# Folding sewing machine table with a two-height platform

**Who it is for**
- Home sewers without a sewing room. They want the machine's bed level with the table for flat work, or the whole machine up on the table for free-arm work, and the table out of sight afterwards.

**Machine and platform**
- Takes machines up to 18 kg, with bases up to 500 x 250 mm.
- Lowered: beds 90 to 100 mm above the machine's feet come level with the top, settable to within 1 mm.
- Raised: flush with the top within 1 mm, machine in place.
- The user lifts the machine off before changing height. The change then takes one hand, no tools and at most 50 N.
- A knock or a careless pull must not drop a raised platform.

**Table**
- Open: at most 1,150 x 560 mm, at a fixed height between 650 and 800 mm.
- Folded: at most 130 mm thick, to go under a bed.
- At most 16 kg; one person can wheel it.
- Carries 20 kg anywhere on the top, front edge included, without tipping.
- Stays rigid under a 100 N sideways push; meets EN 12521 for domestic tables.
- Inch and centimetre scale along the front, at least 800 mm long.

**Use**
- Dry rooms, with constant machine vibration.
- Height changed daily and table folded weekly, for ten years.

**Business**
- 20,000 a year.
- Factory cost at most €60.
- We are a mid-sized household furniture maker with woodworking, metalworking, plastics and finishing departments. Outside suppliers offer castings, extrusions, turned parts, upholstery, glass, gas springs, electrics and catalogue hardware.

---

**1. Loads and the space to work in**

An 18 kg machine weighs 177 N. I design the platform for 200 N and the top for 230 N. If the 200 N sits 100 mm off centre, one end of the platform takes about two thirds of it. With half the platform's own weight, that is about 150 N an end.

The folded limit is the hard one. An 18 mm board leaves 112 mm below it for legs, wheels and lift.

**2. A board with a hole, and rails to repair it**

The top is 1029 x 502 mm with a 603 x 318 mm opening. The platform is 599 x 314 mm, so the gap is 2 mm a side. A 2 mm chamfer under the opening leads it in. Both boards are 18 mm MDF, so they finish level.

The opening leaves a front strip only 92 mm wide. Under 230 N it would sag about 8 mm over the opening's length (230 x 603³ / (48 x 3,000 x 44,700)). A 30 x 30 x 1.2 mm steel tube under each long side brings that to about 0.3 mm. The rails also carry the platform's guide.

**3. Keeping the platform level in 112 mm**

- *Vertical slides* need 100 mm of travel plus some 40 mm of engagement. That is 140 mm, too deep to fold.
- *A scissor lift* folds flat, but needs crossed arms, pins and sliding ends.
- *Two equal cranks* make a parallelogram from two bent rods. I choose these.

Each crank is a wide U of 8 mm S355 rod with 180 mm arms. Its ends turn in the rails and its middle run turns under the platform. The platform moves sideways as it sinks: 27 mm at a 100 mm drop. Arms of 120 mm would move it 47 mm.

The ends run in bought plain bushes, for ten years of daily use. Acetal pads lie between platform and cranks. Cross pins beside the saddles stop the platform sliding front to back.

**4. Setting the depth**

A chain at each end carries the lowered platform. Links alone give 12.7 mm steps, too coarse. An M5 eye bolt moves 0.8 mm a turn and has 15 mm of travel. On one link it reaches about 93 to 108 mm, so the choice of link moves the window. Together they give 81 to 114 mm.

**5. One lever to lift and lock**

Lifting the machine with the platform would need gas springs and a heavier handle, and €60 does not allow that. The brief lets the machine come off first, so a bent-rod lever is enough. An 8 mm S355 rod yields at 50.3 mm³ x 355 MPa = 17.8 N m. The machine alone would ask for 177 N x 0.14 m = 25 N m.

Separate bolts at each end would mean two hand movements, so the lever also locks:

- Its 12 mm tube lifts both cranks. They pass level near flush, and there the tube keeps the platform level.
- A ramp on a catch pushes the lever 12 mm to the right. Two platform hooks rise past its arms.
- At 5 to 6 mm above flush, a spring snaps the lever back under the hooks.
- Let go, the right arm sinks into a notch behind a 3 mm lip. Load seats it deeper.
- To lower, the user lifts the lever over the lip, then pulls it right. A lift alone does not release it, nor does a light sideways pull.

The hooks bear about 21 mm from the lever's pivot and the catch holds it at about 89 mm. So 230 N on the hooks puts only about 54 N on the catch.

**6. Legs that fold past each other**

An X-frame needs one pair of ends to slide along the underside, across the opening and the lift. Two T-legs at the ends leave that area free.

For a 724 mm height the legs are longer than half their spacing, so they must overlap when folded. The right leg's pivot is 38 mm from its post's axis and the left's is 67 mm. The right folds first and the left lies over it. The posts stand 76 mm behind centre, so folded they lie behind the lever's axis and the chains.

A bent-rod brace snaps into an acetal lock under the top and makes a triangle of post, brace and top. Friction washers keep folded legs from falling open.

The glides are 180 mm in front of centre and the table's edge is at 251 mm. A 20 kg load on the edge tips with 196 N x 0.071 m = 14 N m; the table's 132 N resists with 24 N m.

**7. Wheels inside the folded thickness**

Two fixed castors at the right end reach 75 mm below the board. Legs and grip reach 94 and 95 mm, so the table rolls with its left end lifted by some 0.3 m, which keeps the grip off the floor. That takes about 62 N.

**How each family is made at 20,000 a year**

- *Boards:* routed and drilled from the underside in one set-up, then painted. Pilot holes are blind and leave 2.5 mm of board.
- *Edging:* 2 mm ABS band, formed warm round 50 mm corners, with its seam at the back.
- *Ruler:* PET film, engraved and cut on a laser.
- *Rails and legs:* one stock tube, sawn and drilled in jigs. Legs, with their 3 mm blanked lugs, are MIG welded before coating.
- *Cranks, lever, braces:* 8 mm rod, CNC bent at one 12 mm radius. The lever's two rods are welded into its tube.
- *Brackets, hooks, saddles, catch:* 2 mm S235 from progressive dies, zinc plated. One saddle serves six places, which saves a die.
- *Locks and pads:* injection moulded acetal, with draft.
- *Lever spring:* 1 mm stainless wire, coiled with closed ends.
- *Powder coat:* 0.08 mm a face. Bush seats, crank ends and the lugs' friction faces stay bare.

**Bought**

Castors, tube plugs, glides, caps, bushes, chains, eye bolts, spring pins, washers and screws. The nuts on the eye bolts and leg pivots and the outer nuts on the chain screws are self-locking, against vibration.

**Order of assembly**

1. Glue edging and ruler to the top; lay it face down.
2. Screw on chain hangers, catch, brace locks and castors; fit the eye bolts.
3. Bolt hinge brackets to the finished legs, screw them to the top, fit the braces.
4. Join rails, bushes, cranks and platform into one carriage; screw it to the top.
5. Fit the lever with its spring and saddles.
6. Hang the chains, set the links, fit the lock nuts.
7. Stand it up; check level, travel and locking.

**Check against the brief**

The changes called for below are not yet in the model: it still has the platform and its supports, the lowered lever's stop, the handle, the lock and the ruler as they were.

- Open size: met, 1029 x 502 x 724 mm; 1,150 x 560 mm and 650 to 800 mm high are allowed.
- Folded thickness: met, 113.1 mm from ruler to grip, of 130 mm.
- Mass: met, 13.5 kg of 16 kg.
- Wheeling: met, with one end lifted by one person at about 62 N.
- Machine base: met. At a 100 mm drop, 574 x 314 mm of platform lies under the opening, for a base of 500 x 250 mm.
- Bed height: met, 81 to 114 mm for the 90 to 100 mm asked, 0.8 mm a turn for the 1 mm. At 114 mm the chain clears the platform's edge by only about 0.7 mm.
- 18 kg machine: to be tested. The chain hanger works at 185 MPa against 235; screw pull-out in the board needs a test.
- Flush within 1 mm: **missed under load**. Empty, it is within about 0.5 mm. Under 200 N I estimate 1 to 2 mm of sink at the ends and 3 to 4 mm in the middle, and up to 0.5° of tilt with the machine 30 mm off centre. A thicker board would make the lift heavier. Before release the platform must be made stiffer without added weight, and be held more firmly at its ends and against tilt. Sink and tilt must then be worked out again.
- Hand force of 50 N: to be tested. With the grip 136 mm from the lever's pivot I estimate 47 N at a friction of 0.12, 52 N at 0.2 and 63 N at 0.3. A weaker spring would not lock surely. So the grip sits at 180 mm, further forward and no lower when folded: 63 N x 136/180 = 48 N at worst. The friction is a guess, so this force must be measured. One hand and no tools: met.
- Accidental release: **missed** if the lever isn't fully home; to be tested if it is. I estimate 130 N for a straight sideways pull with the platform empty. With the grip at 180 mm the lever's rod yields before that, at 17.8 N m / 0.18 m = 99 N, so such a pull would leave it bent: the handle needs a stronger section, sized to outlast that pull, before release. A lever let go too early can perch on the lip with the platform 4 mm proud; it does not look locked. A knock could then drop the machine: before release the lock must be changed so that the platform can't stay up unlocked.
- 20 kg on the top: tipping met, 14 N m against 24 N m; strength to be tested.
- Sideways push and EN 12521: to be tested.
- Scale: length met, 914 mm and 910 mm for at least 800 mm, though without numerals; these must still be engraved on the ruler.
- Dry rooms: met, with painted MDF and exposed steel that is coated, plated, stainless or, in the spring pins, oiled.
- Vibration and ten-year life: to be tested, but **missed** at the lowered lever's stop. It would stand a push of about 90 N on a grip at 136 mm; at 180 mm it yields at 90 N x 136/180 = 68 N, too near the 48 N of the lift. Before release it must be strengthened, still clear of the left leg as that folds, and its yield worked out again.
- Cost: not costed, so the €60 isn't shown; parts, labour and finishing must be priced before release. Bent rod, one square tube section, the shared saddle and the lift without gas springs serve it.

design.py (build123d, millimetres) builds the pieces and their assembly, and ends with product, the parts list, where each made piece names the folder of its shop programs. Its other words: bodies: what moves as one, the first standing still; joins: how the copies of a body hold; joints: a tree, each at 0 in the pose drawn; after: joints that move first; holds_by: the pair that keeps a setting, or hand, or load; lifted: off the floor for this move; flexible: thin and springy; followers: pushed along until they touch; springs: their two ends; order: each copy with the way it comes from, and how far; show: about six seconds of the product at work; along: threaded on before the wire is fixed; slings: cloth or cord fast to two bodies; in_place: wound, tied or threaded where it sits; limbs: a latch, tab or flap that bends as part of its piece; carries: the load of its use; yearly: how many are made in a year; spec: the ratings, loads, sizes and flows of such a product; turn: leaves its place by turning. Part 1 of 2:

FILE: design.py
"""Folding sewing table, drawn with its platform lowered. The sewing machine that it carries is no part of it.

The platform bears 20 kg, hanging on its chains or locked flush. The machine is taken off before the platform is moved,
so the lever lifts only the empty board; a machine left on it presses the lever into its notch, where it can't be pulled aside.
"""
from itertools import cycle
from math import asin, cos, degrees, radians, sin, sqrt, tan

from build123d import *


# Boards
WIDTH, DEPTH, HEIGHT, CORNER = 1029, 502, 724, 50
BOARD = 18
EDGING, EDGING_R, SEAM = 2, 1.5, 0.4  # the band's butt seam lies at the back
OPENING_W, OPENING_D, OPENING_R, GAP = 603, 318, 5, 2
OPENING_LEAD = 2  # a chamfer on the lower edge guides the platform in
PLATFORM_W, PLATFORM_D = OPENING_W - 2 * GAP, OPENING_D - 2 * GAP
DROP = 95  # of the platform, as set by the chains
UNDER = HEIGHT - BOARD
PILOT, PILOT_DEPTH = 3, 15.5
HOOK_POCKET, SPRING_POCKET, POCKET_DEPTH = (28, 10), (60, 15), 10  # room under the top

# Ruler: inches along the front edge, centimetres along the back
RULER_L, RULER_W, RULER_T, RULER_Y = 920, 25, 0.5, -236
INCH, INCHES, TICK_W, TICK_DEPTH = 25.4, 36, 0.15, 0.3
TICK_START, TICK_EDGE = -INCHES * INCH / 2, RULER_W / 2 - 1
SCALES = {"inch": (-1, INCH / 8, (9, 3, 3, 3, 6, 3, 3, 3), 8 * INCHES + 1),  # edge, pitch, tick lengths in turn, count
          "metric": (1, 5, (9, 3, 6, 3, 6, 3, 6, 3, 6, 3), 183)}

# Stock
TUBE, WALL, TUBE_R = 30, 1.2, 2.4  # square tube EN 10305-5, which the plugs fit
ROD, ROD_BEND, ROD_HOLE, ROD_CHAMFER = 8, 12, 8.5, 0.5
ROD_INSET = 10  # from an arm to the face of its bearing, where the bend stops it endwise
SHEET, SHEET_R, FLANGE, FLANGE_R, SCREW_LINE = 2, 2, 26, 3, 13.5  # pressed fittings
KNEE = SHEET + SHEET_R
SCREW, SCREW_L, SCREW_HOLE = 4.2, 16, 4.5  # pan head tapping screws ST4.2
PLUG_HEAD, PLUG_DEEP = 4, 13
PRESS = 0.03  # a side, of a plug's ribs as they sit

# Rails and cranks
RAIL_L, RAIL_Y = 814, (-215, 193)
RAIL_SCREWS, ACCESS = (-360, -120, 120, 360), 10
CRANK, CRANK_X, CRANK_Z = 180, (-388, 36), UNDER - TUBE / 2
STUB = 24  # in the rail
BUSH, BUSH_L, BUSH_FLANGE, BUSH_T, BUSH_PLAY = 10, 5.5, 15, 1, 0.06  # flanged plain bushes 8 x 10 for the bare stubs
CRANK_INSET = ROD_BEND + BUSH_T / 2  # the bends begin at the bushes' flanges, which stop them endwise
CRANK_Y = (RAIL_Y[0] + TUBE / 2 + CRANK_INSET, RAIL_Y[1] - TUBE / 2 - CRANK_INSET)
SADDLE_L, SADDLE_W, SADDLE_GAP, SADDLE_PITCH, SADDLE_Y = 44, 14, 8.6, 30, 129
AXIS_DEPTH = SADDLE_GAP / 2  # of a rod in its saddle
PAD, PAD_L, PAD_W, PAD_CORE, PAD_FILLET = 6, 42, 12, (20, 7, 3.5), 0.7  # between the platform and its saddles
PAD_PIN, PAD_PIN_L, PAD_HOLE = 3.8, 12, 4  # locates the pad until its screws are in
CRANK_DEPTH = PAD + ROD / 2  # under the platform, which lies on the cranks by its pads
OVERLIFT = CRANK_DEPTH - ROD / 2  # the platform rises so far past flush before the cranks meet the top
PIN, PIN_L, PIN_WALL, PIN_SLOT = 3, 12, 0.6, 0.36  # spring pins ISO 8752
PIN_PLAY = 0.5  # beside the saddles the pins keep the platform from sliding to the front or back
PIN_Y = SADDLE_Y + SADDLE_W / 2 + PIN / 2 + PIN_PLAY


def crank_angle(drop):
    """The cranks' slope below level with the platform so far down."""
    return degrees(asin((drop + CRANK_DEPTH - TUBE / 2) / CRANK))


REACH_UP, REACH_DOWN = (CRANK * cos(radians(crank_angle(drop))) for drop in (0, DROP))

# Lift lever: two bent rods, welded into a tube in a jig. The cranks pass their dead centre near flush, so it is this tube
# that keeps the platform level there: it lifts both cranks, and the left hook lags by 2.5 mm
LEVER_Y, LEVER_Z = 27, UNDER - AXIS_DEPTH
LEVER_ARM, LEVER_SLOPE, LEVER_X = 140, 69, (-362, 343)
BAR, BAR_WALL, BAR_X, BAR_SOCKET, VENT = 12, 1.8, (-342, 258), 20, 3  # round tube EN 10305-1
HANDLE_X, HANDLE_ARM, GRIP_ARM, GRIP_SLOPE, GRIP_L = 392, 182, 180, 91, 90
TAIL, TAIL_BEND = 50, 135  # the tail is the lower stop, bent back to bear on the top near its saddle
SHIFT = 15  # the lever slides to the right to pass its lock
SPRING_WIRE, SPRING_D, SPRING_COILS, SPRING_FREE, SPRING_L = 1, 11.5, 16, 84, 45  # 18 N at home, 25 N pulled out
SPRING_X = LEVER_X[0] - 33  # its seat on the left saddle, which stands clear of the hook
WASHER_T = 1.6
LEVER_PIN_X = SPRING_X - SPRING_L - WASHER_T - PIN / 2
TAIL_X = LEVER_PIN_X - ROD_BEND * tan(radians(TAIL_BEND / 2)) - ROD_INSET
CAP_L, CAP_WALL, CAP_GRIP = 11, 1, 0.15


def lever_slope(drop):
    """The lever's slope below level as it holds the platform so far down."""
    return degrees(asin((drop + CRANK_DEPTH + (ROD + BAR) / 2 - AXIS_DEPTH) / LEVER_ARM))


# Lever lock. As the lever is pulled up, the catch's ramp pushes it aside, and two hooks on the platform rise past its arms.
# Above flush the spring snaps it home under the hooks; let go, it sinks into the catch's notch, behind an upright lip.
# To lower the platform, the lever is first lifted over that lip and then pulled to the right.
PROUD = 0.4  # of the locked platform, which the play in the saddles takes up
TOP_SLOPE, LOCKED_SLOPE = lever_slope(-OVERLIFT), lever_slope(-PROUD)
CATCH_ARM, CATCH_SPARE, CATCH_W, CATCH_PITCH = 88, 0.3, 28, 16  # its toe leaves room for the fingers round the grip
NOTCH, LIP_W, LIP_H, RAMP_DEPTH, RAMP_SLOPE, TOE = 5, 3, 3, (21, 62), 17.5, 8
NOSE, NOSE_H, HOOK_TOP, HOOK_BACK, HOOK_POST = 7, 3, 3, 5.5, 9
HOOK_Y, HOOK_FOOT, HOOK_PITCH, HOOK_NECK, HOOK_THROAT, HOOK_WEB = 5, 76, 56, 7, 16.5, {-1: 26, 1: 23}

# Depth stop: the 5th, 6th or 7th link on the screw gives a drop of 82, 95 or 107 mm; the eye bolt takes off 2 or adds up to 13
LINK_WIRE, LINK_PITCH, LINK_W, LINKS = 2.5, 12.7, 10, 6  # links under load
EYE_BOLT, EYE_WIRE, EYE_R, EYE_NECK, EYE_THREAD, EYE_TIP = 5, 4.4, 6.2, 8.2, 24, 0.8  # screw eye M5 x 30, eye 8
EYE_HOLE, EYE_Y, EYE_ROOM = 5.5, HOOK_Y - 22, 8
HANGER_X, HANGER_W, HANGER_DEPTH, HANGER_FOOT, HANGER_TAB, HANGER_EYE = {-1: -327, 1: 318}, 30, 20, 34, 17, 11
HANGER_SCREWS = [(0, 12), (0, 28)]
CHAIN_SCREW, CHAIN_SCREW_L, CHAIN_SCREW_DEPTH, CHAIN_LEAN, CHAIN_NUT, CHAIN_PLAY = 4, 16, 14.5, 12, 3.2, 2.2
CHAIN_Y = -CHAIN_NUT - CHAIN_PLAY  # the link swings between two nuts in front of the hook

# Legs: the weld beads are left off
LEG_X, POST_Y, FOOT_L = 494, 76, 402
HEAD_L = 265  # the head tube bears on the top when the leg is open
GLIDE, GLIDE_H, GLIDE_STEM, GLIDE_INSET = 16, 10, 8, 21
GLIDE_Y = FOOT_L / 2 - GLIDE_INSET
POST_L = UNDER - GLIDE_H - 2 * TUBE
PIVOT, PIVOT_HOLE, PIVOT_L, PIVOT_DEPTH = 6, 6.4, 25, 12  # M6 bolts in close clearance holes ISO 273
PIVOT_REACH = {1: 38, -1: 67}  # the right leg folds first, the left one lies over it
LUG_T, LUG_W, LUG_ROOT, LUG_Y = 3, 20, 25.5, 112
BRACKET_W, BRACKET_PITCH, BRACKET_GAP = 38, 26, LUG_T + 2 * WASHER_T  # a bracket on each side of a lug
# The friction washers bear on bare steel. Drawn up with 4 N m, the cone washers under head and nut give 0.3 mm at 3.2 kN:
# that holds a folded leg with 20 N m, against the 5.5 N m of its weight
FRICTION_D, CONE_D, CONE_T, CONE_H = 18, 14, 1.5, 1.85

# Braces and their locks
BRACE, BRACE_SLOPE, BRACE_DEPTH = 238, 43, 180
PEG, BRACE_END = 28, 5  # the peg for the lock, and the end for the push cap behind the post
WAVE_T, WAVE_GAP = 0.5, 0.7  # a wave washer under the cap keeps a stowed brace from swinging
BRACE_Y = POST_Y - TUBE / 2 - ROD_INSET
PEG_X = LEG_X - BRACE * cos(radians(BRACE_SLOPE))
PEG_DEPTH = BRACE_DEPTH - BRACE * sin(radians(BRACE_SLOPE))
LOCK_L, LOCK_W, LOCK_BASE, LOCK_PITCH, LOCK_WALL, LOCK_FILLET, DRAFT = 30, 14, 38, 26, 2.6, 0.7, 1
LOCK_SEAT, LOCK_BARB, LOCK_FINGER, LOCK_SLIT, LOCK_ROOT = 4.2, 2, 2.2, 2.6, 13
LOCK_CORE = [(-12.6, -3.4, 1), (-12.6, -21.6, 1), (0, -8.6, 4), (3.9, -12.2, 1), (9, -6.7, 2), (12.6, -6.7, 1), (12.6, -3.4, 1)]
LOCK_Y = BRACE_Y - ROD_BEND - LOCK_W / 2  # the peg bears right beside its bend
LOCK_SEATED = Location((0, 0, -PEG_DEPTH), (0, BRACE_SLOPE - 90, 0))  # the lock's origin is the peg's centre, its z lies along the brace

# Castors
WHEEL, WHEEL_W, AXLE, AXLE_DEPTH, FORK_GAP, FORK_W, FORK_R = 70, 22, 6, 40, 25, 68, 11
CASTOR_X, CASTOR_Y, CASTOR_PLATE, CASTOR_PITCH = 460, 200, (76, 56), (60, 42)


def polar(length, slope):
    """y and z of a point on the lever, its slope measured down from the front."""
    return -length * cos(radians(slope)), -length * sin(radians(slope))


def arm_depth(reach):
    """Depth under the top of a locked lever arm's axis, so far in front of the pivot."""
    return AXIS_DEPTH + reach * tan(radians(LOCKED_SLOPE))


# Centre lines of the bent rods
CRANK_PATH = [(0, CRANK_Y[0] - CRANK_INSET - STUB, 0), (0, CRANK_Y[0], 0), (CRANK, CRANK_Y[0], 0),
              (CRANK, CRANK_Y[1], 0), (0, CRANK_Y[1], 0), (0, CRANK_Y[1] + CRANK_INSET + STUB, 0)]
BAR_AT = polar(LEVER_ARM, LEVER_SLOPE)
TAIL_PATH = [(TAIL_X - TAIL / tan(radians(TAIL_BEND)), TAIL, 0), (TAIL_X, 0, 0), (LEVER_X[0], 0, 0), (LEVER_X[0], *BAR_AT),
             (BAR_X[0] + BAR_SOCKET, *BAR_AT)]
LEVER_PATH = [(BAR_X[1] - BAR_SOCKET, *BAR_AT), (LEVER_X[1], *BAR_AT), (LEVER_X[1], 0, 0), (HANDLE_X, 0, 0),
              (HANDLE_X, *polar(HANDLE_ARM, LEVER_SLOPE)),
              *[(x, *polar(GRIP_ARM, GRIP_SLOPE)) for x in (HANDLE_X, HANDLE_X - GRIP_L)]]
BRACE_PATH = [(0, ROD_INSET + TUBE + BRACE_END, 0), (0, 0, 0), (BRACE, 0, 0), (BRACE, -PEG, 0)]


def pair(pitch, y=0):
    return [(-pitch / 2, y), (pitch / 2, y)]


# Outlines of the pressed fittings, as corners (x, z, radius) from the right end of the bend round to its left end
BRACKET_OUTLINE = [(BRACKET_W / 2, -KNEE, 0), (BRACKET_W / 2, -8, 2), (LUG_W / 2, -PIVOT_DEPTH - LUG_W / 2, 4),
                   (-LUG_W / 2, -PIVOT_DEPTH - LUG_W / 2, 4), (-BRACKET_W / 2, -8, 2), (-BRACKET_W / 2, -KNEE, 0)]

CATCH_SEAT = CATCH_W / 2 + ROD / 2 + CATCH_SPARE  # the locked arm lies beside the catch's back
CATCH_FLOOR = -arm_depth(CATCH_ARM + SHEET) - ROD / 2 / cos(radians(LOCKED_SLOPE))
LIP_X, LIP_Z = CATCH_SEAT + NOTCH + LIP_W, CATCH_FLOOR + LIP_H
TOE_X = LIP_X - (RAMP_DEPTH[1] - RAMP_DEPTH[0]) * tan(radians(RAMP_SLOPE))
CATCH_OUTLINE = [(CATCH_W / 2, -KNEE, 0), (CATCH_W / 2, CATCH_FLOOR, 3), (LIP_X - LIP_W, CATCH_FLOOR, 1.5), (LIP_X - LIP_W, LIP_Z, 1),
                 (LIP_X, LIP_Z, 1.4), (LIP_X, -RAMP_DEPTH[0], 10), (TOE_X, -RAMP_DEPTH[1], 2), (TOE_X - TOE, -RAMP_DEPTH[1], 3),
                 (-CATCH_W / 2, -14, 3), (-CATCH_W / 2, -KNEE, 0)]

HOOK_SEAT = {side: abs(x) - PLATFORM_W / 2 for side, x in zip((-1, 1), LEVER_X)}  # beyond the platform's end
HOOK_LIP = ROD / 2 / cos(radians(LOCKED_SLOPE)) - arm_depth(LEVER_Y - HOOK_Y - SHEET) - PROUD
HOOK_SPAN = (-HOOK_FOOT, -4)
HOOK_CHAIN = {side: side * (x - CHAIN_LEAN - REACH_DOWN + REACH_UP) - PLATFORM_W / 2 for side, x in HANGER_X.items()}
HOOK_SCREWS = [(sum(HOOK_SPAN) / 2 + x, y) for x, y in pair(HOOK_PITCH, SCREW_LINE)]


def hook_outline(side):
    """x runs outward from the platform's end. Both noses point right and lie level on the lever's arms, close to its pivot."""
    seat = HOOK_SEAT[side]
    tip, throat = seat + side * NOSE, seat - side * HOOK_BACK
    back = throat - side * HOOK_POST
    nose = [(throat, HOOK_LIP, 1), (tip, HOOK_LIP, 1.5), (tip, HOOK_LIP + NOSE_H, 1.5), (seat + side * 2, HOOK_TOP, 3), (back, HOOK_TOP, 3)]
    reach = [(back, -HOOK_NECK, 3)]
    if side < 0:  # the left hook reaches round under its arm
        reach = [(seat - SHIFT - 15, -HOOK_NECK, 4), (seat - SHIFT - 4, -HOOK_THROAT, 5), (throat, -HOOK_THROAT, 2)]
    return [(HOOK_SPAN[1], -KNEE, 0), (HOOK_SPAN[1], -HOOK_NECK, 2), *reach, *nose[::-side], (max(throat, back), -HOOK_WEB[side], 5),
            (-HOOK_FOOT / 2, -HOOK_WEB[side], 5), (-HOOK_FOOT, -14, 3), (-HOOK_FOOT, -KNEE, 0)]


def lug_outline(side):
    tip = PIVOT_REACH[side] - TUBE / 2 + LUG_W / 2
    return [(0, LUG_W / 2, 0), (0, LUG_W / 2 - LUG_ROOT, 0), (tip, -LUG_W / 2, 9), (tip, LUG_W / 2, 9)]


# Where the fittings sit: under the top, or under the platform, with each board's origin on its underside
AT_TOP = Pos(0, 0, UNDER)
AT_PLATFORM = Pos(REACH_DOWN - REACH_UP, 0, UNDER - DROP)
TURNED = Rot(0, 0, 180)
RAILS = [Pos(0, y) for y in RAIL_Y]
LEVER_SADDLES = [Pos(x, LEVER_Y) * Rot(0, 0, 90) for x in (SPRING_X + SADDLE_W / 2, HANDLE_X - ROD_INSET - SADDLE_W / 2)]
CATCH = Pos(LEVER_X[1] - CATCH_SEAT, LEVER_Y - CATCH_ARM) * TURNED  # its flange points to the front, away from the chain hanger
HANGERS = [Pos(x, EYE_Y - HANGER_EYE + SHEET) * TURNED for x in HANGER_X.values()]
EYE_HOLES = [(x, EYE_Y) for x in HANGER_X.values()]
BRACKETS = [Pos(side * (LEG_X - PIVOT_REACH[side]), 0) * Rot(0, 0, turn) * Pos(0, LUG_Y + BRACKET_GAP / 2)
            for side in (-1, 1) for turn in (180, 0)]
INNER_BRACKETS = [place * Pos(0, -BRACKET_GAP) * TURNED for place in BRACKETS]
LOCKS = [Pos(-PEG_X, LOCK_Y) * TURNED, Pos(PEG_X, LOCK_Y)]
CASTORS = [Pos(CASTOR_X, y) for y in (-CASTOR_Y, CASTOR_Y)]
CRANK_SADDLES = [Pos(x + REACH_UP, y) for x in CRANK_X for y in (-SADDLE_Y, SADDLE_Y)]
HOOKS = {side: Pos(side * PLATFORM_W / 2, HOOK_Y) for side in (-1, 1)}
POCKETS = [(SPRING_X - SPRING_POCKET[0] / 2 + 3, LEVER_Y, *SPRING_POCKET),
           *[(x + (NOSE - HOOK_BACK - HOOK_POST) / 2, HOOK_Y + SHEET / 2, *HOOK_POCKET) for x in LEVER_X]]
LOCK_SCREWS = [(0, -LOCK_PITCH / 2), (0, LOCK_PITCH / 2)]
CASTOR_SCREWS = pair(CASTOR_PITCH[0], -CASTOR_PITCH[1] / 2) + pair(CASTOR_PITCH[0], CASTOR_PITCH[1] / 2)


def screw_seats(places, holes, thickness=SHEET):
    return [(place * Pos(x, y, -thickness)).position for place in places for x, y in holes]


TOP_SCREWS = {"rails": screw_seats(RAILS, [(x, 0) for x in RAIL_SCREWS], WALL),
              "lever": screw_seats(LEVER_SADDLES, pair(SADDLE_PITCH)),
              "catch": screw_seats([CATCH], pair(CATCH_PITCH, SCREW_LINE)),
              "hangers": screw_seats(HANGERS, HANGER_SCREWS),
              "brackets": screw_seats(BRACKETS + INNER_BRACKETS, pair(BRACKET_PITCH, SCREW_LINE)),
              "locks": screw_seats(LOCKS, LOCK_SCREWS, LOCK_WALL),
              "castors": screw_seats(CASTORS, CASTOR_SCREWS)}
HOOK_SEATS = [p for side in HOOKS for p in screw_seats([HOOKS[side]], [(side * x, y) for x, y in HOOK_SCREWS])]
SADDLE_SEATS = screw_seats(CRANK_SADDLES, pair(SADDLE_PITCH), SHEET + PAD)
TOP_PILOTS = [(p.X, p.Y) for seats in TOP_SCREWS.values() for p in seats]
PLATFORM_PILOTS = [(p.X, p.Y) for p in HOOK_SEATS + SADDLE_SEATS]

UP = (Align.CENTER, Align.CENTER, Align.MIN)
DOWN = (Align.CENTER, Align.CENTER, Align.MAX)


def rounded(corners):
    """A sketch from corners (x, y, radius)."""
    with BuildSketch() as sketch:
        with BuildLine():
            Polyline([corner[:2] for corner in corners], close=True)
        make_face()
        for x, y, radius in corners:
            if radius:
                fillet(sketch.vertices().sort_by_distance((x, y, 0))[0], radius)
    return sketch.sketch


def bent_rod(path):
    with BuildPart() as rod:
        with BuildLine() as line:
            FilletPolyline(path, radius=ROD_BEND)
        with BuildSketch(Plane(path[0], z_dir=Vector(path[1]) - Vector(path[0]))):
            Circle(ROD / 2)
        sweep(path=line.wire())
        chamfer(rod.faces().filter_by(GeomType.PLANE).edges(), ROD_CHAMFER)
    return rod.part


def ring(bore, outside, height):
    with BuildPart() as part:
        Cylinder(outside / 2, height, align=UP)
        Hole(bore / 2)
    return part.part


def square_tube(plane, length):
    with BuildPart() as tube:
        with BuildSketch(plane):
            RectangleRounded(TUBE, TUBE, TUBE_R)
            RectangleRounded(TUBE - 2 * WALL, TUBE - 2 * WALL, TUBE_R - WALL, mode=Mode.SUBTRACT)
        extrude(amount=length / 2, both=True)
    return tube.part


def bent_flange(x0, x1, length, holes, d=SCREW_HOLE):
    """A flange under z = 0 that runs to +y, with its bend down into a plate whose front face is y = 0."""
    with BuildPart() as flange:
        with BuildSketch(Plane.YZ.offset(x0)):
            with Locations((KNEE, -KNEE)):
                Circle(KNEE)
                Circle(SHEET_R, mode=Mode.SUBTRACT)
                Rectangle(KNEE, KNEE, align=(Align.MAX, Align.MIN), mode=Mode.INTERSECT)
            with Locations((KNEE, 0)):
                Rectangle(length - KNEE, SHEET, align=(Align.MIN, Align.MAX))
        extrude(amount=x1 - x0)
        fillet(flange.edges().filter_by(Axis.Z).group_by(Axis.Y)[-1], FLANGE_R)
        with Locations(holes):
            Hole(d / 2)
    return flange.part


def angle_bracket(outline, screws, hole=None, at=None):
    with BuildPart() as bracket:
        with BuildSketch(Plane.XZ):
            add(rounded(outline))
            if hole:
                with Locations(at):
                    Circle(hole / 2, mode=Mode.SUBTRACT)
        extrude(amount=SHEET, dir=(0, 1, 0))
        add(bent_flange(outline[-1][0], outline[0][0], FLANGE, screws))
    return bracket.part


def make_top():
    with BuildPart() as top:
        with BuildSketch():
            RectangleRounded(WIDTH - 2 * EDGING, DEPTH - 2 * EDGING, CORNER - EDGING)
            RectangleRounded(OPENING_W, OPENING_D, OPENING_R, mode=Mode.SUBTRACT)
        extrude(amount=BOARD)
        chamfer(top.faces().sort_by(Axis.Z)[0].inner_wires()[0].edges(), OPENING_LEAD)
        with BuildSketch():
            for x, y, length, width in POCKETS:
                with Locations((x, y)):
                    SlotOverall(length, width)
        extrude(amount=POCKET_DEPTH, mode=Mode.SUBTRACT)
        with Locations(EYE_HOLES):
            Cylinder(EYE_ROOM / 2, POCKET_DEPTH, align=UP, mode=Mode.SUBTRACT)
        with Locations(TOP_PILOTS):
            Cylinder(PILOT / 2, PILOT_DEPTH, align=UP, mode=Mode.SUBTRACT)
    return top.part

def make_edging():
    with BuildPart() as edging:
        with BuildSketch():
            RectangleRounded(WIDTH, DEPTH, CORNER)
        extrude(amount=BOARD)
        fillet(edging.faces().filter_by(Axis.Z).edges(), EDGING_R)
        with BuildSketch():
            RectangleRounded(WIDTH - 2 * EDGING, DEPTH - 2 * EDGING, CORNER - EDGING)
            with Locations((0, DEPTH / 2)):
                Rectangle(SEAM, 3 * EDGING)
        extrude(amount=BOARD, mode=Mode.SUBTRACT)
    return edging.part


def make_ruler():
    with BuildPart() as ruler:
        Box(RULER_L, RULER_W, RULER_T, align=UP)
        with BuildSketch(Plane.XY.offset(RULER_T)):
            add([Pos(TICK_START + k * pitch, side * (TICK_EDGE - length / 2)) * Face.make_rect(TICK_W, length)
                 for side, pitch, lengths, count in SCALES.values() for k, length in zip(range(count), cycle(lengths))])
        extrude(amount=-TICK_DEPTH, mode=Mode.SUBTRACT)
    return ruler.part

def make_platform():
    with BuildPart() as platform:
        with BuildSketch():
            RectangleRounded(PLATFORM_W, PLATFORM_D, OPENING_R - GAP)
        extrude(amount=BOARD)
        with Locations(CRANK_SADDLES):
            Cylinder(PAD_HOLE / 2, PAD_PIN_L + 1, align=UP, mode=Mode.SUBTRACT)
        with Locations(PLATFORM_PILOTS):
            Cylinder(PILOT / 2, PILOT_DEPTH, align=UP, mode=Mode.SUBTRACT)
    return platform.part


def rail(inner):
    """inner: the side, along y, on which the cranks enter."""
    with BuildPart() as part:
        add(square_tube(Plane.YZ, RAIL_L))
        with Locations([(x, 0) for x in RAIL_SCREWS]):
            Cylinder(SCREW_HOLE / 2, TUBE, align=UP, mode=Mode.SUBTRACT)
            Cylinder(ACCESS / 2, TUBE, align=DOWN, mode=Mode.SUBTRACT)
        with Locations([Location((x, inner * TUBE / 2, 0), (90, 0, 0)) for x in CRANK_X]):
            Cylinder(BUSH / 2, TUBE, mode=Mode.SUBTRACT)
    return part.part


def make_front_rail():
    return rail(1)


def make_rear_rail():
    return rail(-1)


def make_crank():
    with BuildPart() as crank:
        add(bent_rod(CRANK_PATH))
        with Locations((CRANK, -PIN_Y, 0), (CRANK, PIN_Y, 0)):
            Hole(PIN / 2)
    return crank.part


def make_lever():
    return bent_rod(LEVER_PATH)


def make_lever_tail():
    with BuildPart() as tail:
        add(bent_rod(TAIL_PATH))
        with Locations((LEVER_PIN_X, 0, 0)):
            Cylinder(PIN / 2, PIN_L, mode=Mode.SUBTRACT)
    return tail.part


def make_lever_tube():
    with BuildPart() as tube:
        Cylinder(BAR / 2, BAR_X[1] - BAR_X[0], rotation=(0, 90, 0))
        Cylinder(BAR / 2 - BAR_WALL, BAR_X[1] - BAR_X[0], rotation=(0, 90, 0), mode=Mode.SUBTRACT)
        Cylinder(VENT / 2, BAR, align=DOWN, mode=Mode.SUBTRACT)
    return tube.part


def make_lever_spring():
    return ring(SPRING_D - 2 * SPRING_WIRE, SPRING_D, SPRING_L)


def make_brace():
    return bent_rod(BRACE_PATH)


def make_saddle():
    inner, outer, floor = SADDLE_GAP / 2, SADDLE_GAP / 2 + SHEET, SADDLE_GAP + SHEET
    half = [(inner, -SADDLE_GAP, SHEET_R), (inner, 0, KNEE), (SADDLE_L / 2, 0, 0),
            (SADDLE_L / 2, -SHEET, 0), (outer, -SHEET, SHEET_R), (outer, -floor, KNEE)]
    with BuildPart() as saddle:
        with BuildSketch(Plane.XZ):
            add(rounded(half + [(-x, z, r) for x, z, r in half[::-1]]))
        extrude(amount=SADDLE_W / 2, both=True)
        ends = saddle.edges().filter_by(Axis.Z).group_by(Axis.X)
        fillet(ends[0] + ends[-1], FLANGE_R)
        with Locations(pair(SADDLE_PITCH)):
            Hole(SCREW_HOLE / 2)
    return saddle.part


def make_saddle_pad():
    length, width, depth = PAD_CORE
    with BuildPart() as pad:
        with BuildSketch():
            SlotOverall(PAD_L, PAD_W)
        extrude(amount=-PAD, taper=DRAFT)
        with BuildSketch():  # cored out on the platform's side
            RectangleRounded(length, width, 1.5)
        extrude(amount=-depth, taper=DRAFT, mode=Mode.SUBTRACT)
        with Locations(pair(SADDLE_PITCH)):
            Hole(SCREW_HOLE / 2)
        with BuildSketch(Plane.XY.offset(-depth)):
            Circle(PAD_PIN / 2)
        extrude(amount=depth + PAD_PIN_L, taper=DRAFT)
        fillet(pad.faces().filter_by(Axis.Z).sort_by(Axis.Z)[1].edges(), PAD_FILLET)
    return pad.part


def make_catch():
    return angle_bracket(CATCH_OUTLINE, pair(CATCH_PITCH, SCREW_LINE)).mirror(Plane.YZ)


def make_chain_hanger():
    with BuildPart() as hanger:
        add(bent_flange(-HANGER_W / 2, HANGER_W / 2, HANGER_FOOT, HANGER_SCREWS))
        with Locations((0, SHEET / 2, -KNEE)):
            Box(HANGER_W, SHEET, HANGER_DEPTH - 2 * KNEE, align=DOWN)
        with Locations(Location((0, SHEET, -HANGER_DEPTH), (180, 0, 0))):  # the tab for the eye bolt
            add(bent_flange(-HANGER_W / 2, HANGER_W / 2, HANGER_TAB, [(0, HANGER_EYE)], EYE_HOLE))
    return hanger.part


def make_hinge_bracket():
    return angle_bracket(BRACKET_OUTLINE, pair(BRACKET_PITCH, SCREW_LINE), PIVOT_HOLE, (0, -PIVOT_DEPTH))


def hook(side):
    return angle_bracket(hook_outline(side), HOOK_SCREWS, SCREW_HOLE, (HOOK_CHAIN[side], -CHAIN_SCREW_DEPTH))


def make_right_hook():
    return hook(1)


def make_left_hook():
    return hook(-1).mirror(Plane.YZ)


def make_post():
    with BuildPart() as post:
        add(square_tube(Plane.XY.offset(-POST_L / 2), POST_L))
        with Locations(Location((0, 0, TUBE - BRACE_DEPTH), (90, 0, 0))):
            Hole(ROD_HOLE / 2)
    return post.part


def make_foot():
    with BuildPart() as foot:
        add(square_tube(Plane.XZ, FOOT_L))
        with Locations((0, -GLIDE_Y), (0, GLIDE_Y)):
            Cylinder(GLIDE_STEM / 2, TUBE, align=DOWN, mode=Mode.SUBTRACT)
    return foot.part


def make_head_tube():
    return square_tube(Plane.XZ, HEAD_L)


def lug(side):
    with BuildPart() as part:
        with BuildSketch(Plane.XZ):
            add(rounded(lug_outline(side)))
            with Locations((PIVOT_REACH[side] - TUBE / 2, 0)):
                Circle(PIVOT_HOLE / 2, mode=Mode.SUBTRACT)
        extrude(amount=LUG_T / 2, both=True)
    return part.part


def make_short_lug():
    return lug(1)


def make_long_lug():
    return lug(-1)


def make_brace_lock():
    """The brace pushes on the stiff wall; the finger opposite hooks the peg in its seat, and has a tab for the thumb to free it."""
    back, slit = -LOCK_SEAT - LOCK_FINGER, LOCK_SLIT - LOCK_SEAT
    jaws = [(-10, LOCK_SEAT, 2), (LOCK_SEAT, LOCK_SEAT, 4), (LOCK_SEAT, slit, 0.5), (LOCK_ROOT, slit, 0.7), (LOCK_ROOT, -LOCK_SEAT, 0.7),
            (-2.4, -LOCK_SEAT, 0.5), (-3.8, -LOCK_BARB, 0.6), (-11.5, back, 0.7), (-10.5, back - 1.8, 0.7), (-7, back, 2)]
    jaws = [((LOCK_SEATED * Pos(x, 0, z)).position, radius) for x, z, radius in jaws]
    heel = back / sin(radians(BRACE_SLOPE)) + LOCK_L / 2 / tan(radians(BRACE_SLOPE)) - PEG_DEPTH
    board = Plane(LOCK_SEATED.inverse())
    side = Plane(board.location * Plane.XZ.location)
    with BuildPart() as lock:
        with BuildSketch(side):
            add(rounded([(-LOCK_L / 2, 1, 0), (-LOCK_L / 2, -PEG_DEPTH - 4, 2), *[(p.X, p.Z, radius) for p, radius in jaws],
                         (LOCK_L / 2, heel, 3), (LOCK_L / 2, 1, 0)]))
        extrude(amount=LOCK_W / 2, taper=DRAFT)
        with BuildSketch(side):
            with Locations((0, 1)):
                Rectangle(LOCK_L, LOCK_WALL + 1, align=(Align.CENTER, Align.MAX))
        extrude(amount=LOCK_BASE / 2, taper=DRAFT)
        fillet(lock.edges().sort_by_distance(side.from_local_coords((0, -LOCK_WALL, LOCK_W / 2)))[0], LOCK_FILLET)
        with BuildPart(mode=Mode.SUBTRACT) as core:  # cored out to a web
            with BuildSketch(side.offset(LOCK_WALL / 2)):
                add(rounded(LOCK_CORE))
            extrude(amount=LOCK_W / 2, taper=-DRAFT)
            fillet(core.edges().group_by(Axis.Y)[-1], LOCK_FILLET)
        mirror(about=side)
        split(bisect_by=board, keep=Keep.BOTTOM)
        with Locations(board), Locations(LOCK_SCREWS):
            Hole(SCREW_HOLE / 2)
    return lock.part


# Bought parts
def make_castor_fork():
    with BuildPart() as fork:
        with BuildSketch():
            RectangleRounded(*CASTOR_PLATE, 5)
            with Locations(CASTOR_SCREWS):
                Circle(SCREW_HOLE / 2, mode=Mode.SUBTRACT)
        extrude(amount=-SHEET)
        with BuildSketch(Plane.XZ.offset(FORK_GAP / 2)) as cheek:
            Rectangle(FORK_W, KNEE, align=(Align.CENTER, Align.MAX))
            with Locations((0, -AXLE_DEPTH - 2)):
                Circle(FORK_R)
            make_hull()
        extrude(amount=SHEET)
        face = Plane.XZ.offset(FORK_GAP / 2 + SHEET) * Pos(0, -AXLE_DEPTH)
        with BuildPart(face):  # the bead pressed round the axle
            Torus(14, 1.5)
            extrude(cheek.sketch, amount=2 * KNEE, mode=Mode.INTERSECT)
        with BuildPart(face):  # the riveted axle
            Cylinder(5.5, 3, align=UP)
            fillet(edges().sort_by(Axis.Y)[0], 2.9)
            Cylinder(AXLE / 2, FORK_GAP / 2 + SHEET, align=DOWN)
        mirror(about=Plane.XZ)
    return fork.part


def make_castor_wheel():
    hub, rim, web = FORK_GAP / 2 - 0.3, WHEEL_W / 2, WHEEL_W / 2 - 3
    half = [(AXLE / 2 + 0.1, hub, 0), (9, hub, 0), (10, web, 1), (23, web, 1), (25, rim, 1), (WHEEL / 2, rim, 4)]
    with BuildPart() as wheel:
        with BuildSketch():
            add(rounded(half + [(r, -y, radius) for r, y, radius in half[::-1]]))
        revolve(axis=Axis.Y)
    return wheel.part


def make_tube_plug():
    bore = TUBE - 2 * WALL
    with BuildPart() as plug:
        with BuildSketch():
            RectangleRounded(TUBE, TUBE, TUBE_R)
        extrude(amount=PLUG_HEAD)
        fillet(plug.edges().group_by(Axis.Z)[-1], 1)
        with BuildSketch(*[Plane.XY.offset(-k * PLUG_DEEP / 4) for k in (1, 2, 3, 4)]):  # ribs
            RectangleRounded(bore + 2 * PRESS, bore + 2 * PRESS, TUBE_R - WALL + PRESS)
        extrude(amount=1)
        Box(bore - 2, bore - 2, PLUG_DEEP, align=DOWN)
        Box(bore - 5, bore - 5, PLUG_DEEP, align=DOWN, mode=Mode.SUBTRACT)
    return plug.part


def turned(profile):
    """A solid of revolution about z from corners (r, z, radius)."""
    with BuildPart() as part:
        with BuildSketch(Plane.XZ):
            add(rounded(profile))
        revolve(axis=Axis.Z)
    return part.part


def make_glide():
    r = GLIDE_STEM / 2
    return turned([(0, -GLIDE_H, 0), (GLIDE / 2, -GLIDE_H, 3), (GLIDE / 2, 0, 0), (r, 0, 0), (r, WALL, 0),
                   (r + 0.4, WALL + 0.3, 0), (r - 1, 8, 0), (0, 8, 0)])


def make_handle_cap():
    r = ROD / 2 - CAP_GRIP
    return turned([(0, 0, 0), (r, 0, 0), (r, -CAP_L, 0), (ROD / 2 + CAP_WALL, -CAP_L, 0), (ROD / 2 + CAP_WALL, CAP_WALL, 2), (0, CAP_WALL, 0)])


def make_push_cap():
    r = ROD / 2 - CAP_GRIP  # the dome and its toothed washer are drawn as one
    return turned([(0, 6.3, 0), (8, 6.3, 5), (8, 0, 0), (r, 0, 0), (r, 0.4, 0), (7.6, 0.4, 0), (7.6, 5.9, 4.6), (0, 5.9, 0)])


def make_crank_bush():
    r = (ROD + BUSH_PLAY) / 2
    return turned([(r, BUSH_T, 0.3), (BUSH_FLANGE / 2, BUSH_T, 0.2), (BUSH_FLANGE / 2, 0, 0), (BUSH / 2, 0, 0),
                   (BUSH / 2, BUSH_T - BUSH_L, 0.5), (r, BUSH_T - BUSH_L, 0)])


def tapping_screw(length):
    with BuildPart() as screw:
        add(turned([(0, 3.4, 0), (4, 3.4, 1.8), (4, 0, 0), (SCREW / 2, 0, 0), (SCREW / 2, 3.4 - length, 0), (0.4, -length, 0), (0, -length, 0)]))
        with Locations((0, 0, 3.4)):
            Box(4.2, 0.9, 4, mode=Mode.SUBTRACT)
            Box(0.9, 4.2, 4, mode=Mode.SUBTRACT)
    return screw.part


def make_board_screw():
    return tapping_screw(SCREW_L)


def make_saddle_screw():
    return tapping_screw(SCREW_L + PAD)


def hexagon(flats, height):
    with BuildPart() as part:
        with BuildSketch():
            RegularPolygon(flats / 2, 6, major_radius=False)
        extrude(amount=height)
    return part.part


def bolt(d, length, flats, head):
    with BuildPart() as part:
        add(hexagon(flats, head))
        Cylinder(d / 2, length, align=DOWN)
    return part.part


def nut(d, flats, height, collar=0):
    with BuildPart() as part:
        add(hexagon(flats, height))
        Cylinder(0.47 * flats, height + collar, align=UP)
        Hole(d / 2)
    return part.part


def make_pivot_bolt():
    return bolt(PIVOT, PIVOT_L, 10, 4)


def make_pivot_nut():
    return nut(PIVOT, 10, 5.2, 1.8)


def make_pivot_washer():
    return ring(PIVOT_HOLE, FRICTION_D, WASHER_T)


def make_cone_washer():
    return turned([(PIVOT_HOLE / 2, CONE_H - CONE_T, 0), (CONE_D / 2, 0, 0), (CONE_D / 2, CONE_T, 0), (PIVOT_HOLE / 2, CONE_H, 0)])


def make_spring_seat():
    return ring(8.4, 16, WASHER_T)


def make_wave_washer():
    return ring(8.4, 16, WAVE_T)


def make_chain_screw():
    return bolt(CHAIN_SCREW, CHAIN_SCREW_L, 7, 2.8)


def make_clamp_nut():
    return nut(CHAIN_SCREW, 7, CHAIN_NUT)


def make_chain_nut():
    return nut(CHAIN_SCREW, 7, CHAIN_NUT, 1.8)


def make_eye_nut():
    return nut(EYE_BOLT, 8, 4.7, 1.5)


def make_eye_bolt():
    """Its thread runs down from z = 0, and the eye stands above."""
    with BuildPart() as part:
        with Locations((0, 0, EYE_NECK)):
            Cylinder(EYE_WIRE / 2, EYE_NECK + EYE_TIP, align=DOWN)
            Sphere(EYE_WIRE / 2)
        Cylinder(EYE_BOLT / 2, EYE_THREAD - EYE_TIP, align=DOWN)
        with Locations((0, 0, EYE_TIP - EYE_THREAD)):
            Cone(0.9 * EYE_WIRE / 2, EYE_BOLT / 2, EYE_TIP, align=DOWN)
        with Locations(Location((0, 0, EYE_NECK + EYE_R), (90, 0, 0))):
            Torus(EYE_R, EYE_WIRE / 2, major_angle=360 - degrees(asin(0.8 * EYE_WIRE / EYE_R)), rotation=(0, 0, -90))
    return part.part


def make_cross_pin():
    with BuildPart() as pin:
        Cylinder(PIN / 2, PIN_L, align=DOWN)
        chamfer(pin.edges().filter_by(GeomType.CIRCLE), PIN_WALL, PIN_WALL / 2)
        Hole(PIN / 2 - PIN_WALL)
        with Locations((0, -PIN / 2)):
            Box(PIN_SLOT, PIN, PIN_L, align=DOWN, mode=Mode.SUBTRACT)
    return pin.part


def make_chain():
    """Taut, up +z from the centre of its screw, with the spare link lying on the nuts."""
    with BuildPart() as link:
        with BuildSketch(Plane.XZ, mode=Mode.PRIVATE) as loop:
            SlotOverall(LINK_PITCH + LINK_WIRE, LINK_W - LINK_WIRE, rotation=90)
        with BuildSketch():
            with Locations(((LINK_W - LINK_WIRE) / 2, 0)):
                Circle(LINK_WIRE / 2)
        sweep(path=loop.sketch.wire())
    first = LINK_PITCH / 2 - CHAIN_SCREW / 2 - 0.1
    places = [Location((0, 0, first + k * (LINK_PITCH - 0.02)), (0, 0, 90 * (k % 2))) for k in range(LINKS)]
    spare = Pos(LINK_PITCH / 2 + LINK_WIRE / 2, 0, 6) * Rot(0, 90, 90)
    return Part([place * link.part.solid() for place in (*places, spare)])


FLIP, TO_BACK, TO_FRONT, TO_LEFT = Rot(180, 0, 0), Rot(-90, 0, 0), Rot(90, 0, 0), Rot(0, -90, 0)
CRANKS = [Location((x, 0, CRANK_Z), (0, crank_angle(DROP), 0)) for x in CRANK_X]
AT_LEVER = Pos(0, LEVER_Y, LEVER_Z)
BUSHES = [Pos(x, y + inner * TUBE / 2, CRANK_Z) * way for y, inner, way in zip(RAIL_Y, (1, -1), (TO_BACK, TO_FRONT)) for x in CRANK_X]
ANCHORS = [AT_PLATFORM * HOOKS[side] * Pos(side * HOOK_CHAIN[side], 0, -CHAIN_SCREW_DEPTH) for side in HOOKS]
CHAIN_L = LINKS * (LINK_PITCH - 0.02) - (CHAIN_SCREW + EYE_WIRE) / 2 - 0.2  # from its screw to the eye's wire
CHAIN_ACROSS = Vector(CHAIN_LEAN, EYE_Y - HOOK_Y - CHAIN_Y)
CHAIN_RISE = CHAIN_ACROSS + (0, 0, sqrt(CHAIN_L ** 2 - CHAIN_ACROSS.length ** 2))
CHAINS = [place * Pos(0, CHAIN_Y) * Plane((0, 0, 0), x_dir=(CHAIN_RISE.Z, 0, -CHAIN_LEAN), z_dir=CHAIN_RISE).location for place in ANCHORS]
EYES = [Pos(place.position + CHAIN_RISE + (0, 0, 2 * EYE_R + EYE_NECK)) * FLIP for place in CHAINS]
HEADS = [Pos(side * LEG_X, 0, UNDER - TUBE / 2) for side in (-1, 1)]
FEET = [Pos(side * LEG_X, 0, GLIDE_H + TUBE / 2) for side in (-1, 1)]

PIVOTS = [AT_TOP * place * Pos(0, 0, -PIVOT_DEPTH) for place in BRACKETS]
BRACES = [Location((side * LEG_X, BRACE_Y, UNDER - BRACE_DEPTH), (0, side * BRACE_SLOPE - 90 - side * 90, 0)) for side in (-1, 1)]
PLUGS = [AT_TOP * place * Pos(0, 0, -TUBE / 2) * Rot(0, turn, 0) * Pos(0, 0, RAIL_L / 2) for place in RAILS for turn in (-90, 90)]
PLUGS += [place * way * Pos(0, 0, length / 2) for head, foot in zip(HEADS, FEET)
          for place, length in ((head, HEAD_L), (foot, FOOT_L)) for way in (TO_FRONT, TO_BACK)]

if __name__ == "__main__":
    crank, saddle, pad, hanger, bracket = make_crank(), make_saddle(), make_saddle_pad(), make_chain_hanger(), make_hinge_bracket()
    post, foot, head, brace, lock = make_post(), make_foot(), make_head_tube(), make_brace(), make_brace_lock()
    long_lug, short_lug, fork, wheel = make_long_lug(), make_short_lug(), make_castor_fork(), make_castor_wheel()
    plug, glide, screw, chain, washer = make_tube_plug(), make_glide(), make_board_screw(), make_chain(), make_pivot_washer()
    pin, bush, long_screw, cone = make_cross_pin(), make_crank_bush(), make_saddle_screw(), make_cone_washer()
    assembly = Compound(children=[
        AT_TOP * make_top(),  # Top-1
        AT_TOP * make_edging(),  # Edging-1

        Pos(0, RULER_Y, HEIGHT) * make_ruler(),  # Ruler-1
        AT_PLATFORM * make_platform(),  # Platform-1
        Pos(0, RAIL_Y[0], CRANK_Z) * make_front_rail(),  # Front rail-1
        Pos(0, RAIL_Y[1], CRANK_Z) * make_rear_rail(),  # Rear rail-1
        *[place * bush for place in BUSHES],  # Crank bush
        *[place * crank for place in CRANKS],  # Crank
        *[place * Pos(CRANK, y, PIN_L / 2) * pin for place in CRANKS for y in (-PIN_Y, PIN_Y)],  # Cross pin
        AT_LEVER * Pos(LEVER_PIN_X, 0, PIN_L / 2) * Rot(0, 0, 90) * pin,  # Cross pin-5
        *[AT_PLATFORM * place * pad for place in CRANK_SADDLES],  # Saddle pad
        *[AT_PLATFORM * place * Pos(0, 0, -PAD) * saddle for place in CRANK_SADDLES],  # Saddle
        *[AT_TOP * place * saddle for place in LEVER_SADDLES],  # Saddle
        AT_LEVER * make_lever(),  # Lever-1
        AT_LEVER * Pos(sum(BAR_X) / 2, *BAR_AT) * make_lever_tube(),  # Lever tube-1
        AT_LEVER * make_lever_tail(),  # Lever tail-1
        AT_LEVER * Pos(LEVER_PATH[-1]) * TO_LEFT * make_handle_cap(),  # Handle cap-1
        AT_LEVER * Pos(SPRING_X, 0) * TO_LEFT * make_lever_spring(),  # Lever spring-1
        AT_LEVER * Pos(SPRING_X - SPRING_L, 0) * TO_LEFT * make_spring_seat(),  # Spring seat-1
        AT_TOP * CATCH * make_catch(),  # Catch-1
        AT_PLATFORM * HOOKS[-1] * make_left_hook(),  # Left hook-1
        AT_PLATFORM * HOOKS[1] * make_right_hook(),  # Right hook-1
        *[AT_TOP * place * hanger for place in HANGERS],  # Chain hanger
        *[place * chain for place in CHAINS],  # Chain
        *[place * Pos(0, SHEET) * TO_BACK * make_chain_screw() for place in ANCHORS],  # Chain screw
        *[place * TO_FRONT * make_clamp_nut() for place in ANCHORS],  # Clamp nut
        *[place * Pos(0, CHAIN_Y - CHAIN_PLAY) * TO_FRONT * make_chain_nut() for place in ANCHORS],  # Chain nut
        *[place * make_eye_bolt() for place in EYES],  # Eye bolt
        *[AT_TOP * Pos(x, y, SHEET - HANGER_DEPTH) * make_eye_nut() for x, y in EYE_HOLES],  # Eye nut
        *[place * head for place in HEADS],  # Head tube
        *[place * Pos(0, POST_Y, -TUBE / 2) * post for place in HEADS],  # Post
        *[place * foot for place in FEET],  # Foot
        *[Pos(TUBE / 2 - LEG_X, y, UNDER - PIVOT_DEPTH) * long_lug for y in (-LUG_Y, LUG_Y)],  # Long lug
        *[Pos(LEG_X - TUBE / 2, y, UNDER - PIVOT_DEPTH) * TURNED * short_lug for y in (-LUG_Y, LUG_Y)],  # Short lug
        *[AT_TOP * place * bracket for place in BRACKETS + INNER_BRACKETS],  # Hinge bracket
        *[place * Pos(0, -BRACKET_GAP - SHEET - CONE_H) * TO_FRONT * make_pivot_bolt() for place in PIVOTS],  # Pivot bolt
        *[place * Pos(0, y) * TO_FRONT * washer for place in PIVOTS for y in (0, -LUG_T - WASHER_T)],  # Pivot washer
        *[place * Pos(0, SHEET) * TO_BACK * cone for place in PIVOTS],  # Cone washer
        *[place * Pos(0, -BRACKET_GAP - SHEET) * TO_FRONT * cone for place in PIVOTS],  # Cone washer
        *[place * Pos(0, SHEET + CONE_H) * TO_BACK * make_pivot_nut() for place in PIVOTS],  # Pivot nut
        *[place * brace for place in BRACES],  # Brace
        *[place * Pos(0, ROD_INSET + TUBE) * TO_BACK * make_wave_washer() for place in BRACES],  # Wave washer
        *[place * Pos(0, ROD_INSET + TUBE + WAVE_GAP) * TO_BACK * make_push_cap() for place in BRACES],  # Push cap
        *[AT_TOP * place * LOCK_SEATED * lock for place in LOCKS],  # Brace lock
        *[AT_TOP * place * fork for place in CASTORS],  # Castor fork
        *[AT_TOP * place * Pos(0, 0, -AXLE_DEPTH) * wheel for place in CASTORS],  # Castor wheel
        *[place * plug for place in PLUGS],  # Tube plug
        *[place * Pos(0, y, -TUBE / 2) * glide for place in FEET for y in (-GLIDE_Y, GLIDE_Y)],  # Glide
        *[AT_TOP * Pos(seat) * FLIP * screw for seats in TOP_SCREWS.values() for seat in seats],  # Board screw
        *[AT_PLATFORM * Pos(seat) * FLIP * screw for seat in HOOK_SEATS],  # Board screw
        *[AT_PLATFORM * Pos(seat) * FLIP * long_screw for seat in SADDLE_SEATS],  # Saddle screw
    ])


def copies(name, first, last=None):
    return [f"{name}-{k}" for k in range(first, (last or first) + 1)]


def screws(fitting):
    """The board screws of one kind of fitting."""
    owners = [name for name, seats in {**TOP_SCREWS, "hooks": HOOK_SEATS}.items() for _ in seats]
    return [f"Board screw-{k}" for k, name in enumerate(owners, 1) if name == fitting]


def put(names, way=(0, 0, -1), travel=40):
    return {"put": names, "from": way, "travel": travel}


def made(name, material, finish):
    return {"folder": name.lower().replace(" ", "_"), "material": material, "finish": finish}


LEFT, RIGHT, FRONT, BACK, ABOVE = (-1, 0, 0), (1, 0, 0), (0, -1, 0), (0, 1, 0), (0, 0, 1)
LUGS = {1: copies("Long lug", 1, 2), 2: copies("Short lug", 1, 2)}
LIFT, LIFT_LOCKED = (crank_angle(DROP) - crank_angle(-rise) for rise in (OVERLIFT, PROUD))
SWING, SWING_LOCKED = LEVER_SLOPE - TOP_SLOPE, LEVER_SLOPE - LOCKED_SLOPE
ON_RAMP = {"lever.turn": 35 - LEVER_SLOPE, "lever.slide": 0}
OFF_RAMP = {"lever.turn": 11 - LEVER_SLOPE, "lever.slide": NOTCH + LIP_W + ROD / 2 + 0.1}
STOWED, BRACE_SWING = 90 + BRACE_SLOPE, 305
FOLD_LEFT, FOLD_RIGHT = 90, 90.4
RAISED = {"lever.turn": -SWING_LOCKED, "lift": LIFT_LOCKED, "right crank": LIFT_LOCKED, "platform": -LIFT_LOCKED}
CASTOR = "fixed castor, rubber 70 x 22, plate 76 x 56, 40 kg"  # a low pattern, 75 mm high, that stays inside the folded table


def pivot_steps(k):
    inward, outward = (BACK, FRONT) if k % 2 else (FRONT, BACK)
    return [*[put([name], inward) for name in (f"Pivot washer-{2 * k}", f"Hinge bracket-{k + 4}", f"Cone washer-{k + 4}", f"Pivot bolt-{k}")],
            *[put([name], outward) for name in (f"Pivot washer-{2 * k - 1}", f"Hinge bracket-{k}", f"Cone washer-{k}", f"Pivot nut-{k}")]]


def leg_steps(k):
    plugs = copies("Tube plug", 4 * k + 1, 4 * k + 4)
    return [put([f"Post-{k}"]), put([f"Foot-{k}"]), put([f"Head tube-{k}"], ABOVE), put(LUGS[k], RIGHT if k == 1 else LEFT),
            put(plugs[::2], FRONT), put(plugs[1::2], BACK), put(copies("Glide", 2 * k - 1, 2 * k)), *pivot_steps(2 * k - 1), *pivot_steps(2 * k)]


product = {
    "name": "Folding sewing table with drop platform",
    "yearly": 20000,
    "pieces": {
        "Top": {**made("Top", "MDF", "#f6f3e6 paint"), "inside": "#c9a578 paint"},
        "Platform": made("Platform", "MDF", "#dfc69a paint"),
        "Edging": made("Edging", "ABS", "#f6f3e6 plastic"),
        "Ruler": made("Ruler", "PET", "#ece5c8 plastic"),
        **{name: made(name, "mild steel S235", "white paint") for name in (
            "Front rail", "Rear rail", "Post", "Foot", "Head tube", "Long lug", "Short lug", "Lever tube")},
        **{name: made(name, "structural steel S355", "white paint") for name in ("Crank", "Lever", "Lever tail", "Brace")},
        **{name: made(name, "mild steel S235", "zinc steel") for name in (
            "Saddle", "Catch", "Left hook", "Right hook", "Chain hanger", "Hinge bracket")},
        "Lever spring": made("Lever spring", "stainless steel 304", "stainless steel"),
        "Brace lock": made("Brace lock", "acetal (POM)", "black plastic"),
        "Saddle pad": made("Saddle pad", "acetal (POM)", "white plastic"),
        "Crank bush": {"bought": "flanged plain bush 8 x 10 x 5.5, flange 15, plastic", "material": "filled pa6 with solid lubricant", "finish": "white plastic", "grams": 0.4},
        "Castor fork": {"bought": CASTOR, "material": "zinc steel", "finish": "zinc steel", "grams": 115},
        "Castor wheel": {"bought": CASTOR, "material": "rubber", "finish": "black rubber", "grams": 75},
        "Tube plug": {"bought": "tube end plug or cap, plug for tube 30 x 30 x 1-2.5", "material": "polyethylene", "finish": "black plastic", "grams": 5},
        "Glide": {"bought": "push-in floor glide 16 x 10, for an 8 mm hole", "material": "polyethylene", "finish": "black plastic", "grams": 2},
        "Handle cap": {"bought": "soft end cap 8 x 11", "material": "TPE", "finish": "black plastic", "grams": 0.5},
        "Push cap": {"bought": "push-on axle cap 8 mm, domed, steel", "material": "spring steel", "finish": "zinc steel", "grams": 1.5, "flexible": True},
        "Chain": {"bought": "link chain 2.5 x 12.7, 7 links, 40 kg, zinc-plated", "material": "mild steel", "finish": "zinc steel", "grams": 9},
        "Eye bolt": {"bought": "screw eye M5 x 30, eye 8, zinc plated steel", "material": "zinc steel", "finish": "zinc steel", "grams": 8,
                     "threads": [{"male": True, "d": EYE_BOLT, "pitch": 0.8, "from": [0, 0, -EYE_THREAD], "to": [0, 0, 0]}]},
        "Cross pin": {"bought": "slotted spring pin ISO 8752 3 x 12, heavy duty, 6.32 kN", "material": "spring steel", "finish": "oiled spring steel", "grams": 0.4, "flexible": True},
        "Board screw": {"bought": f"TAPPING {SCREW}x{SCREW_L}"},
        "Saddle screw": {"bought": f"TAPPING {SCREW}x{SCREW_L + PAD}"},
        "Chain screw": {"bought": f"ISO4017 M{CHAIN_SCREW}x{CHAIN_SCREW_L}"},
        "Clamp nut": {"bought": f"ISO4032 M{CHAIN_SCREW}"},
        "Chain nut": {"bought": f"ISO10511 M{CHAIN_SCREW}"},
        "Eye nut": {"bought": f"ISO10511 M{EYE_BOLT}"},
        "Spring seat": {"bought": f"ISO7089 M{ROD}"},
        "Wave washer": {"bought": f"DIN137 M{ROD}"},
        "Pivot bolt": {"bought": f"ISO4017 M{PIVOT}x{PIVOT_L}"},
        "Pivot washer": {"bought": "friction washer 6.4 x 18 x 1.6, phenolic fabric", "material": "phenolic laminate", "finish": "brown plastic", "grams": 0.5},
        "Cone washer": {"bought": "conical spring washer DIN 6796, 6.4 x 14 x 1.5", "material": "spring steel", "finish": "zinc steel", "grams": 1.4},
        "Pivot nut": {"bought": f"ISO10511 M{PIVOT}"},
    },
    "bodies": {
        "frame": ["Top-1"],
        "left crank": ["Crank-1", *copies("Cross pin", 1, 2)],
        "right crank": ["Crank-2", *copies("Cross pin", 3, 4)],
        "platform": ["Platform-1", "Left hook-1", "Right hook-1", *copies("Saddle", 1, 4), *copies("Saddle pad", 1, 4), *copies("Saddle screw", 1, 8),
                     *copies("Chain screw", 1, 2), *copies("Clamp nut", 1, 2), *copies("Chain nut", 1, 2), *screws("hooks")],
        "lever": ["Lever-1", "Lever tube-1", "Lever tail-1", "Handle cap-1", "Cross pin-5", "Spring seat-1"],
        **{f"{side} leg": [f"Post-{k}", f"Foot-{k}", f"Head tube-{k}", *LUGS[k], *copies("Tube plug", 4 * k + 1, 4 * k + 4),
                           *copies("Glide", 2 * k - 1, 2 * k)] for k, side in ((1, "left"), (2, "right"))},
        "left brace": ["Brace-1", "Push cap-1", "Wave washer-1"],
        "right brace": ["Brace-2", "Push cap-2", "Wave washer-2"],
        "front wheel": ["Castor wheel-1"],
        "rear wheel": ["Castor wheel-2"],
    },
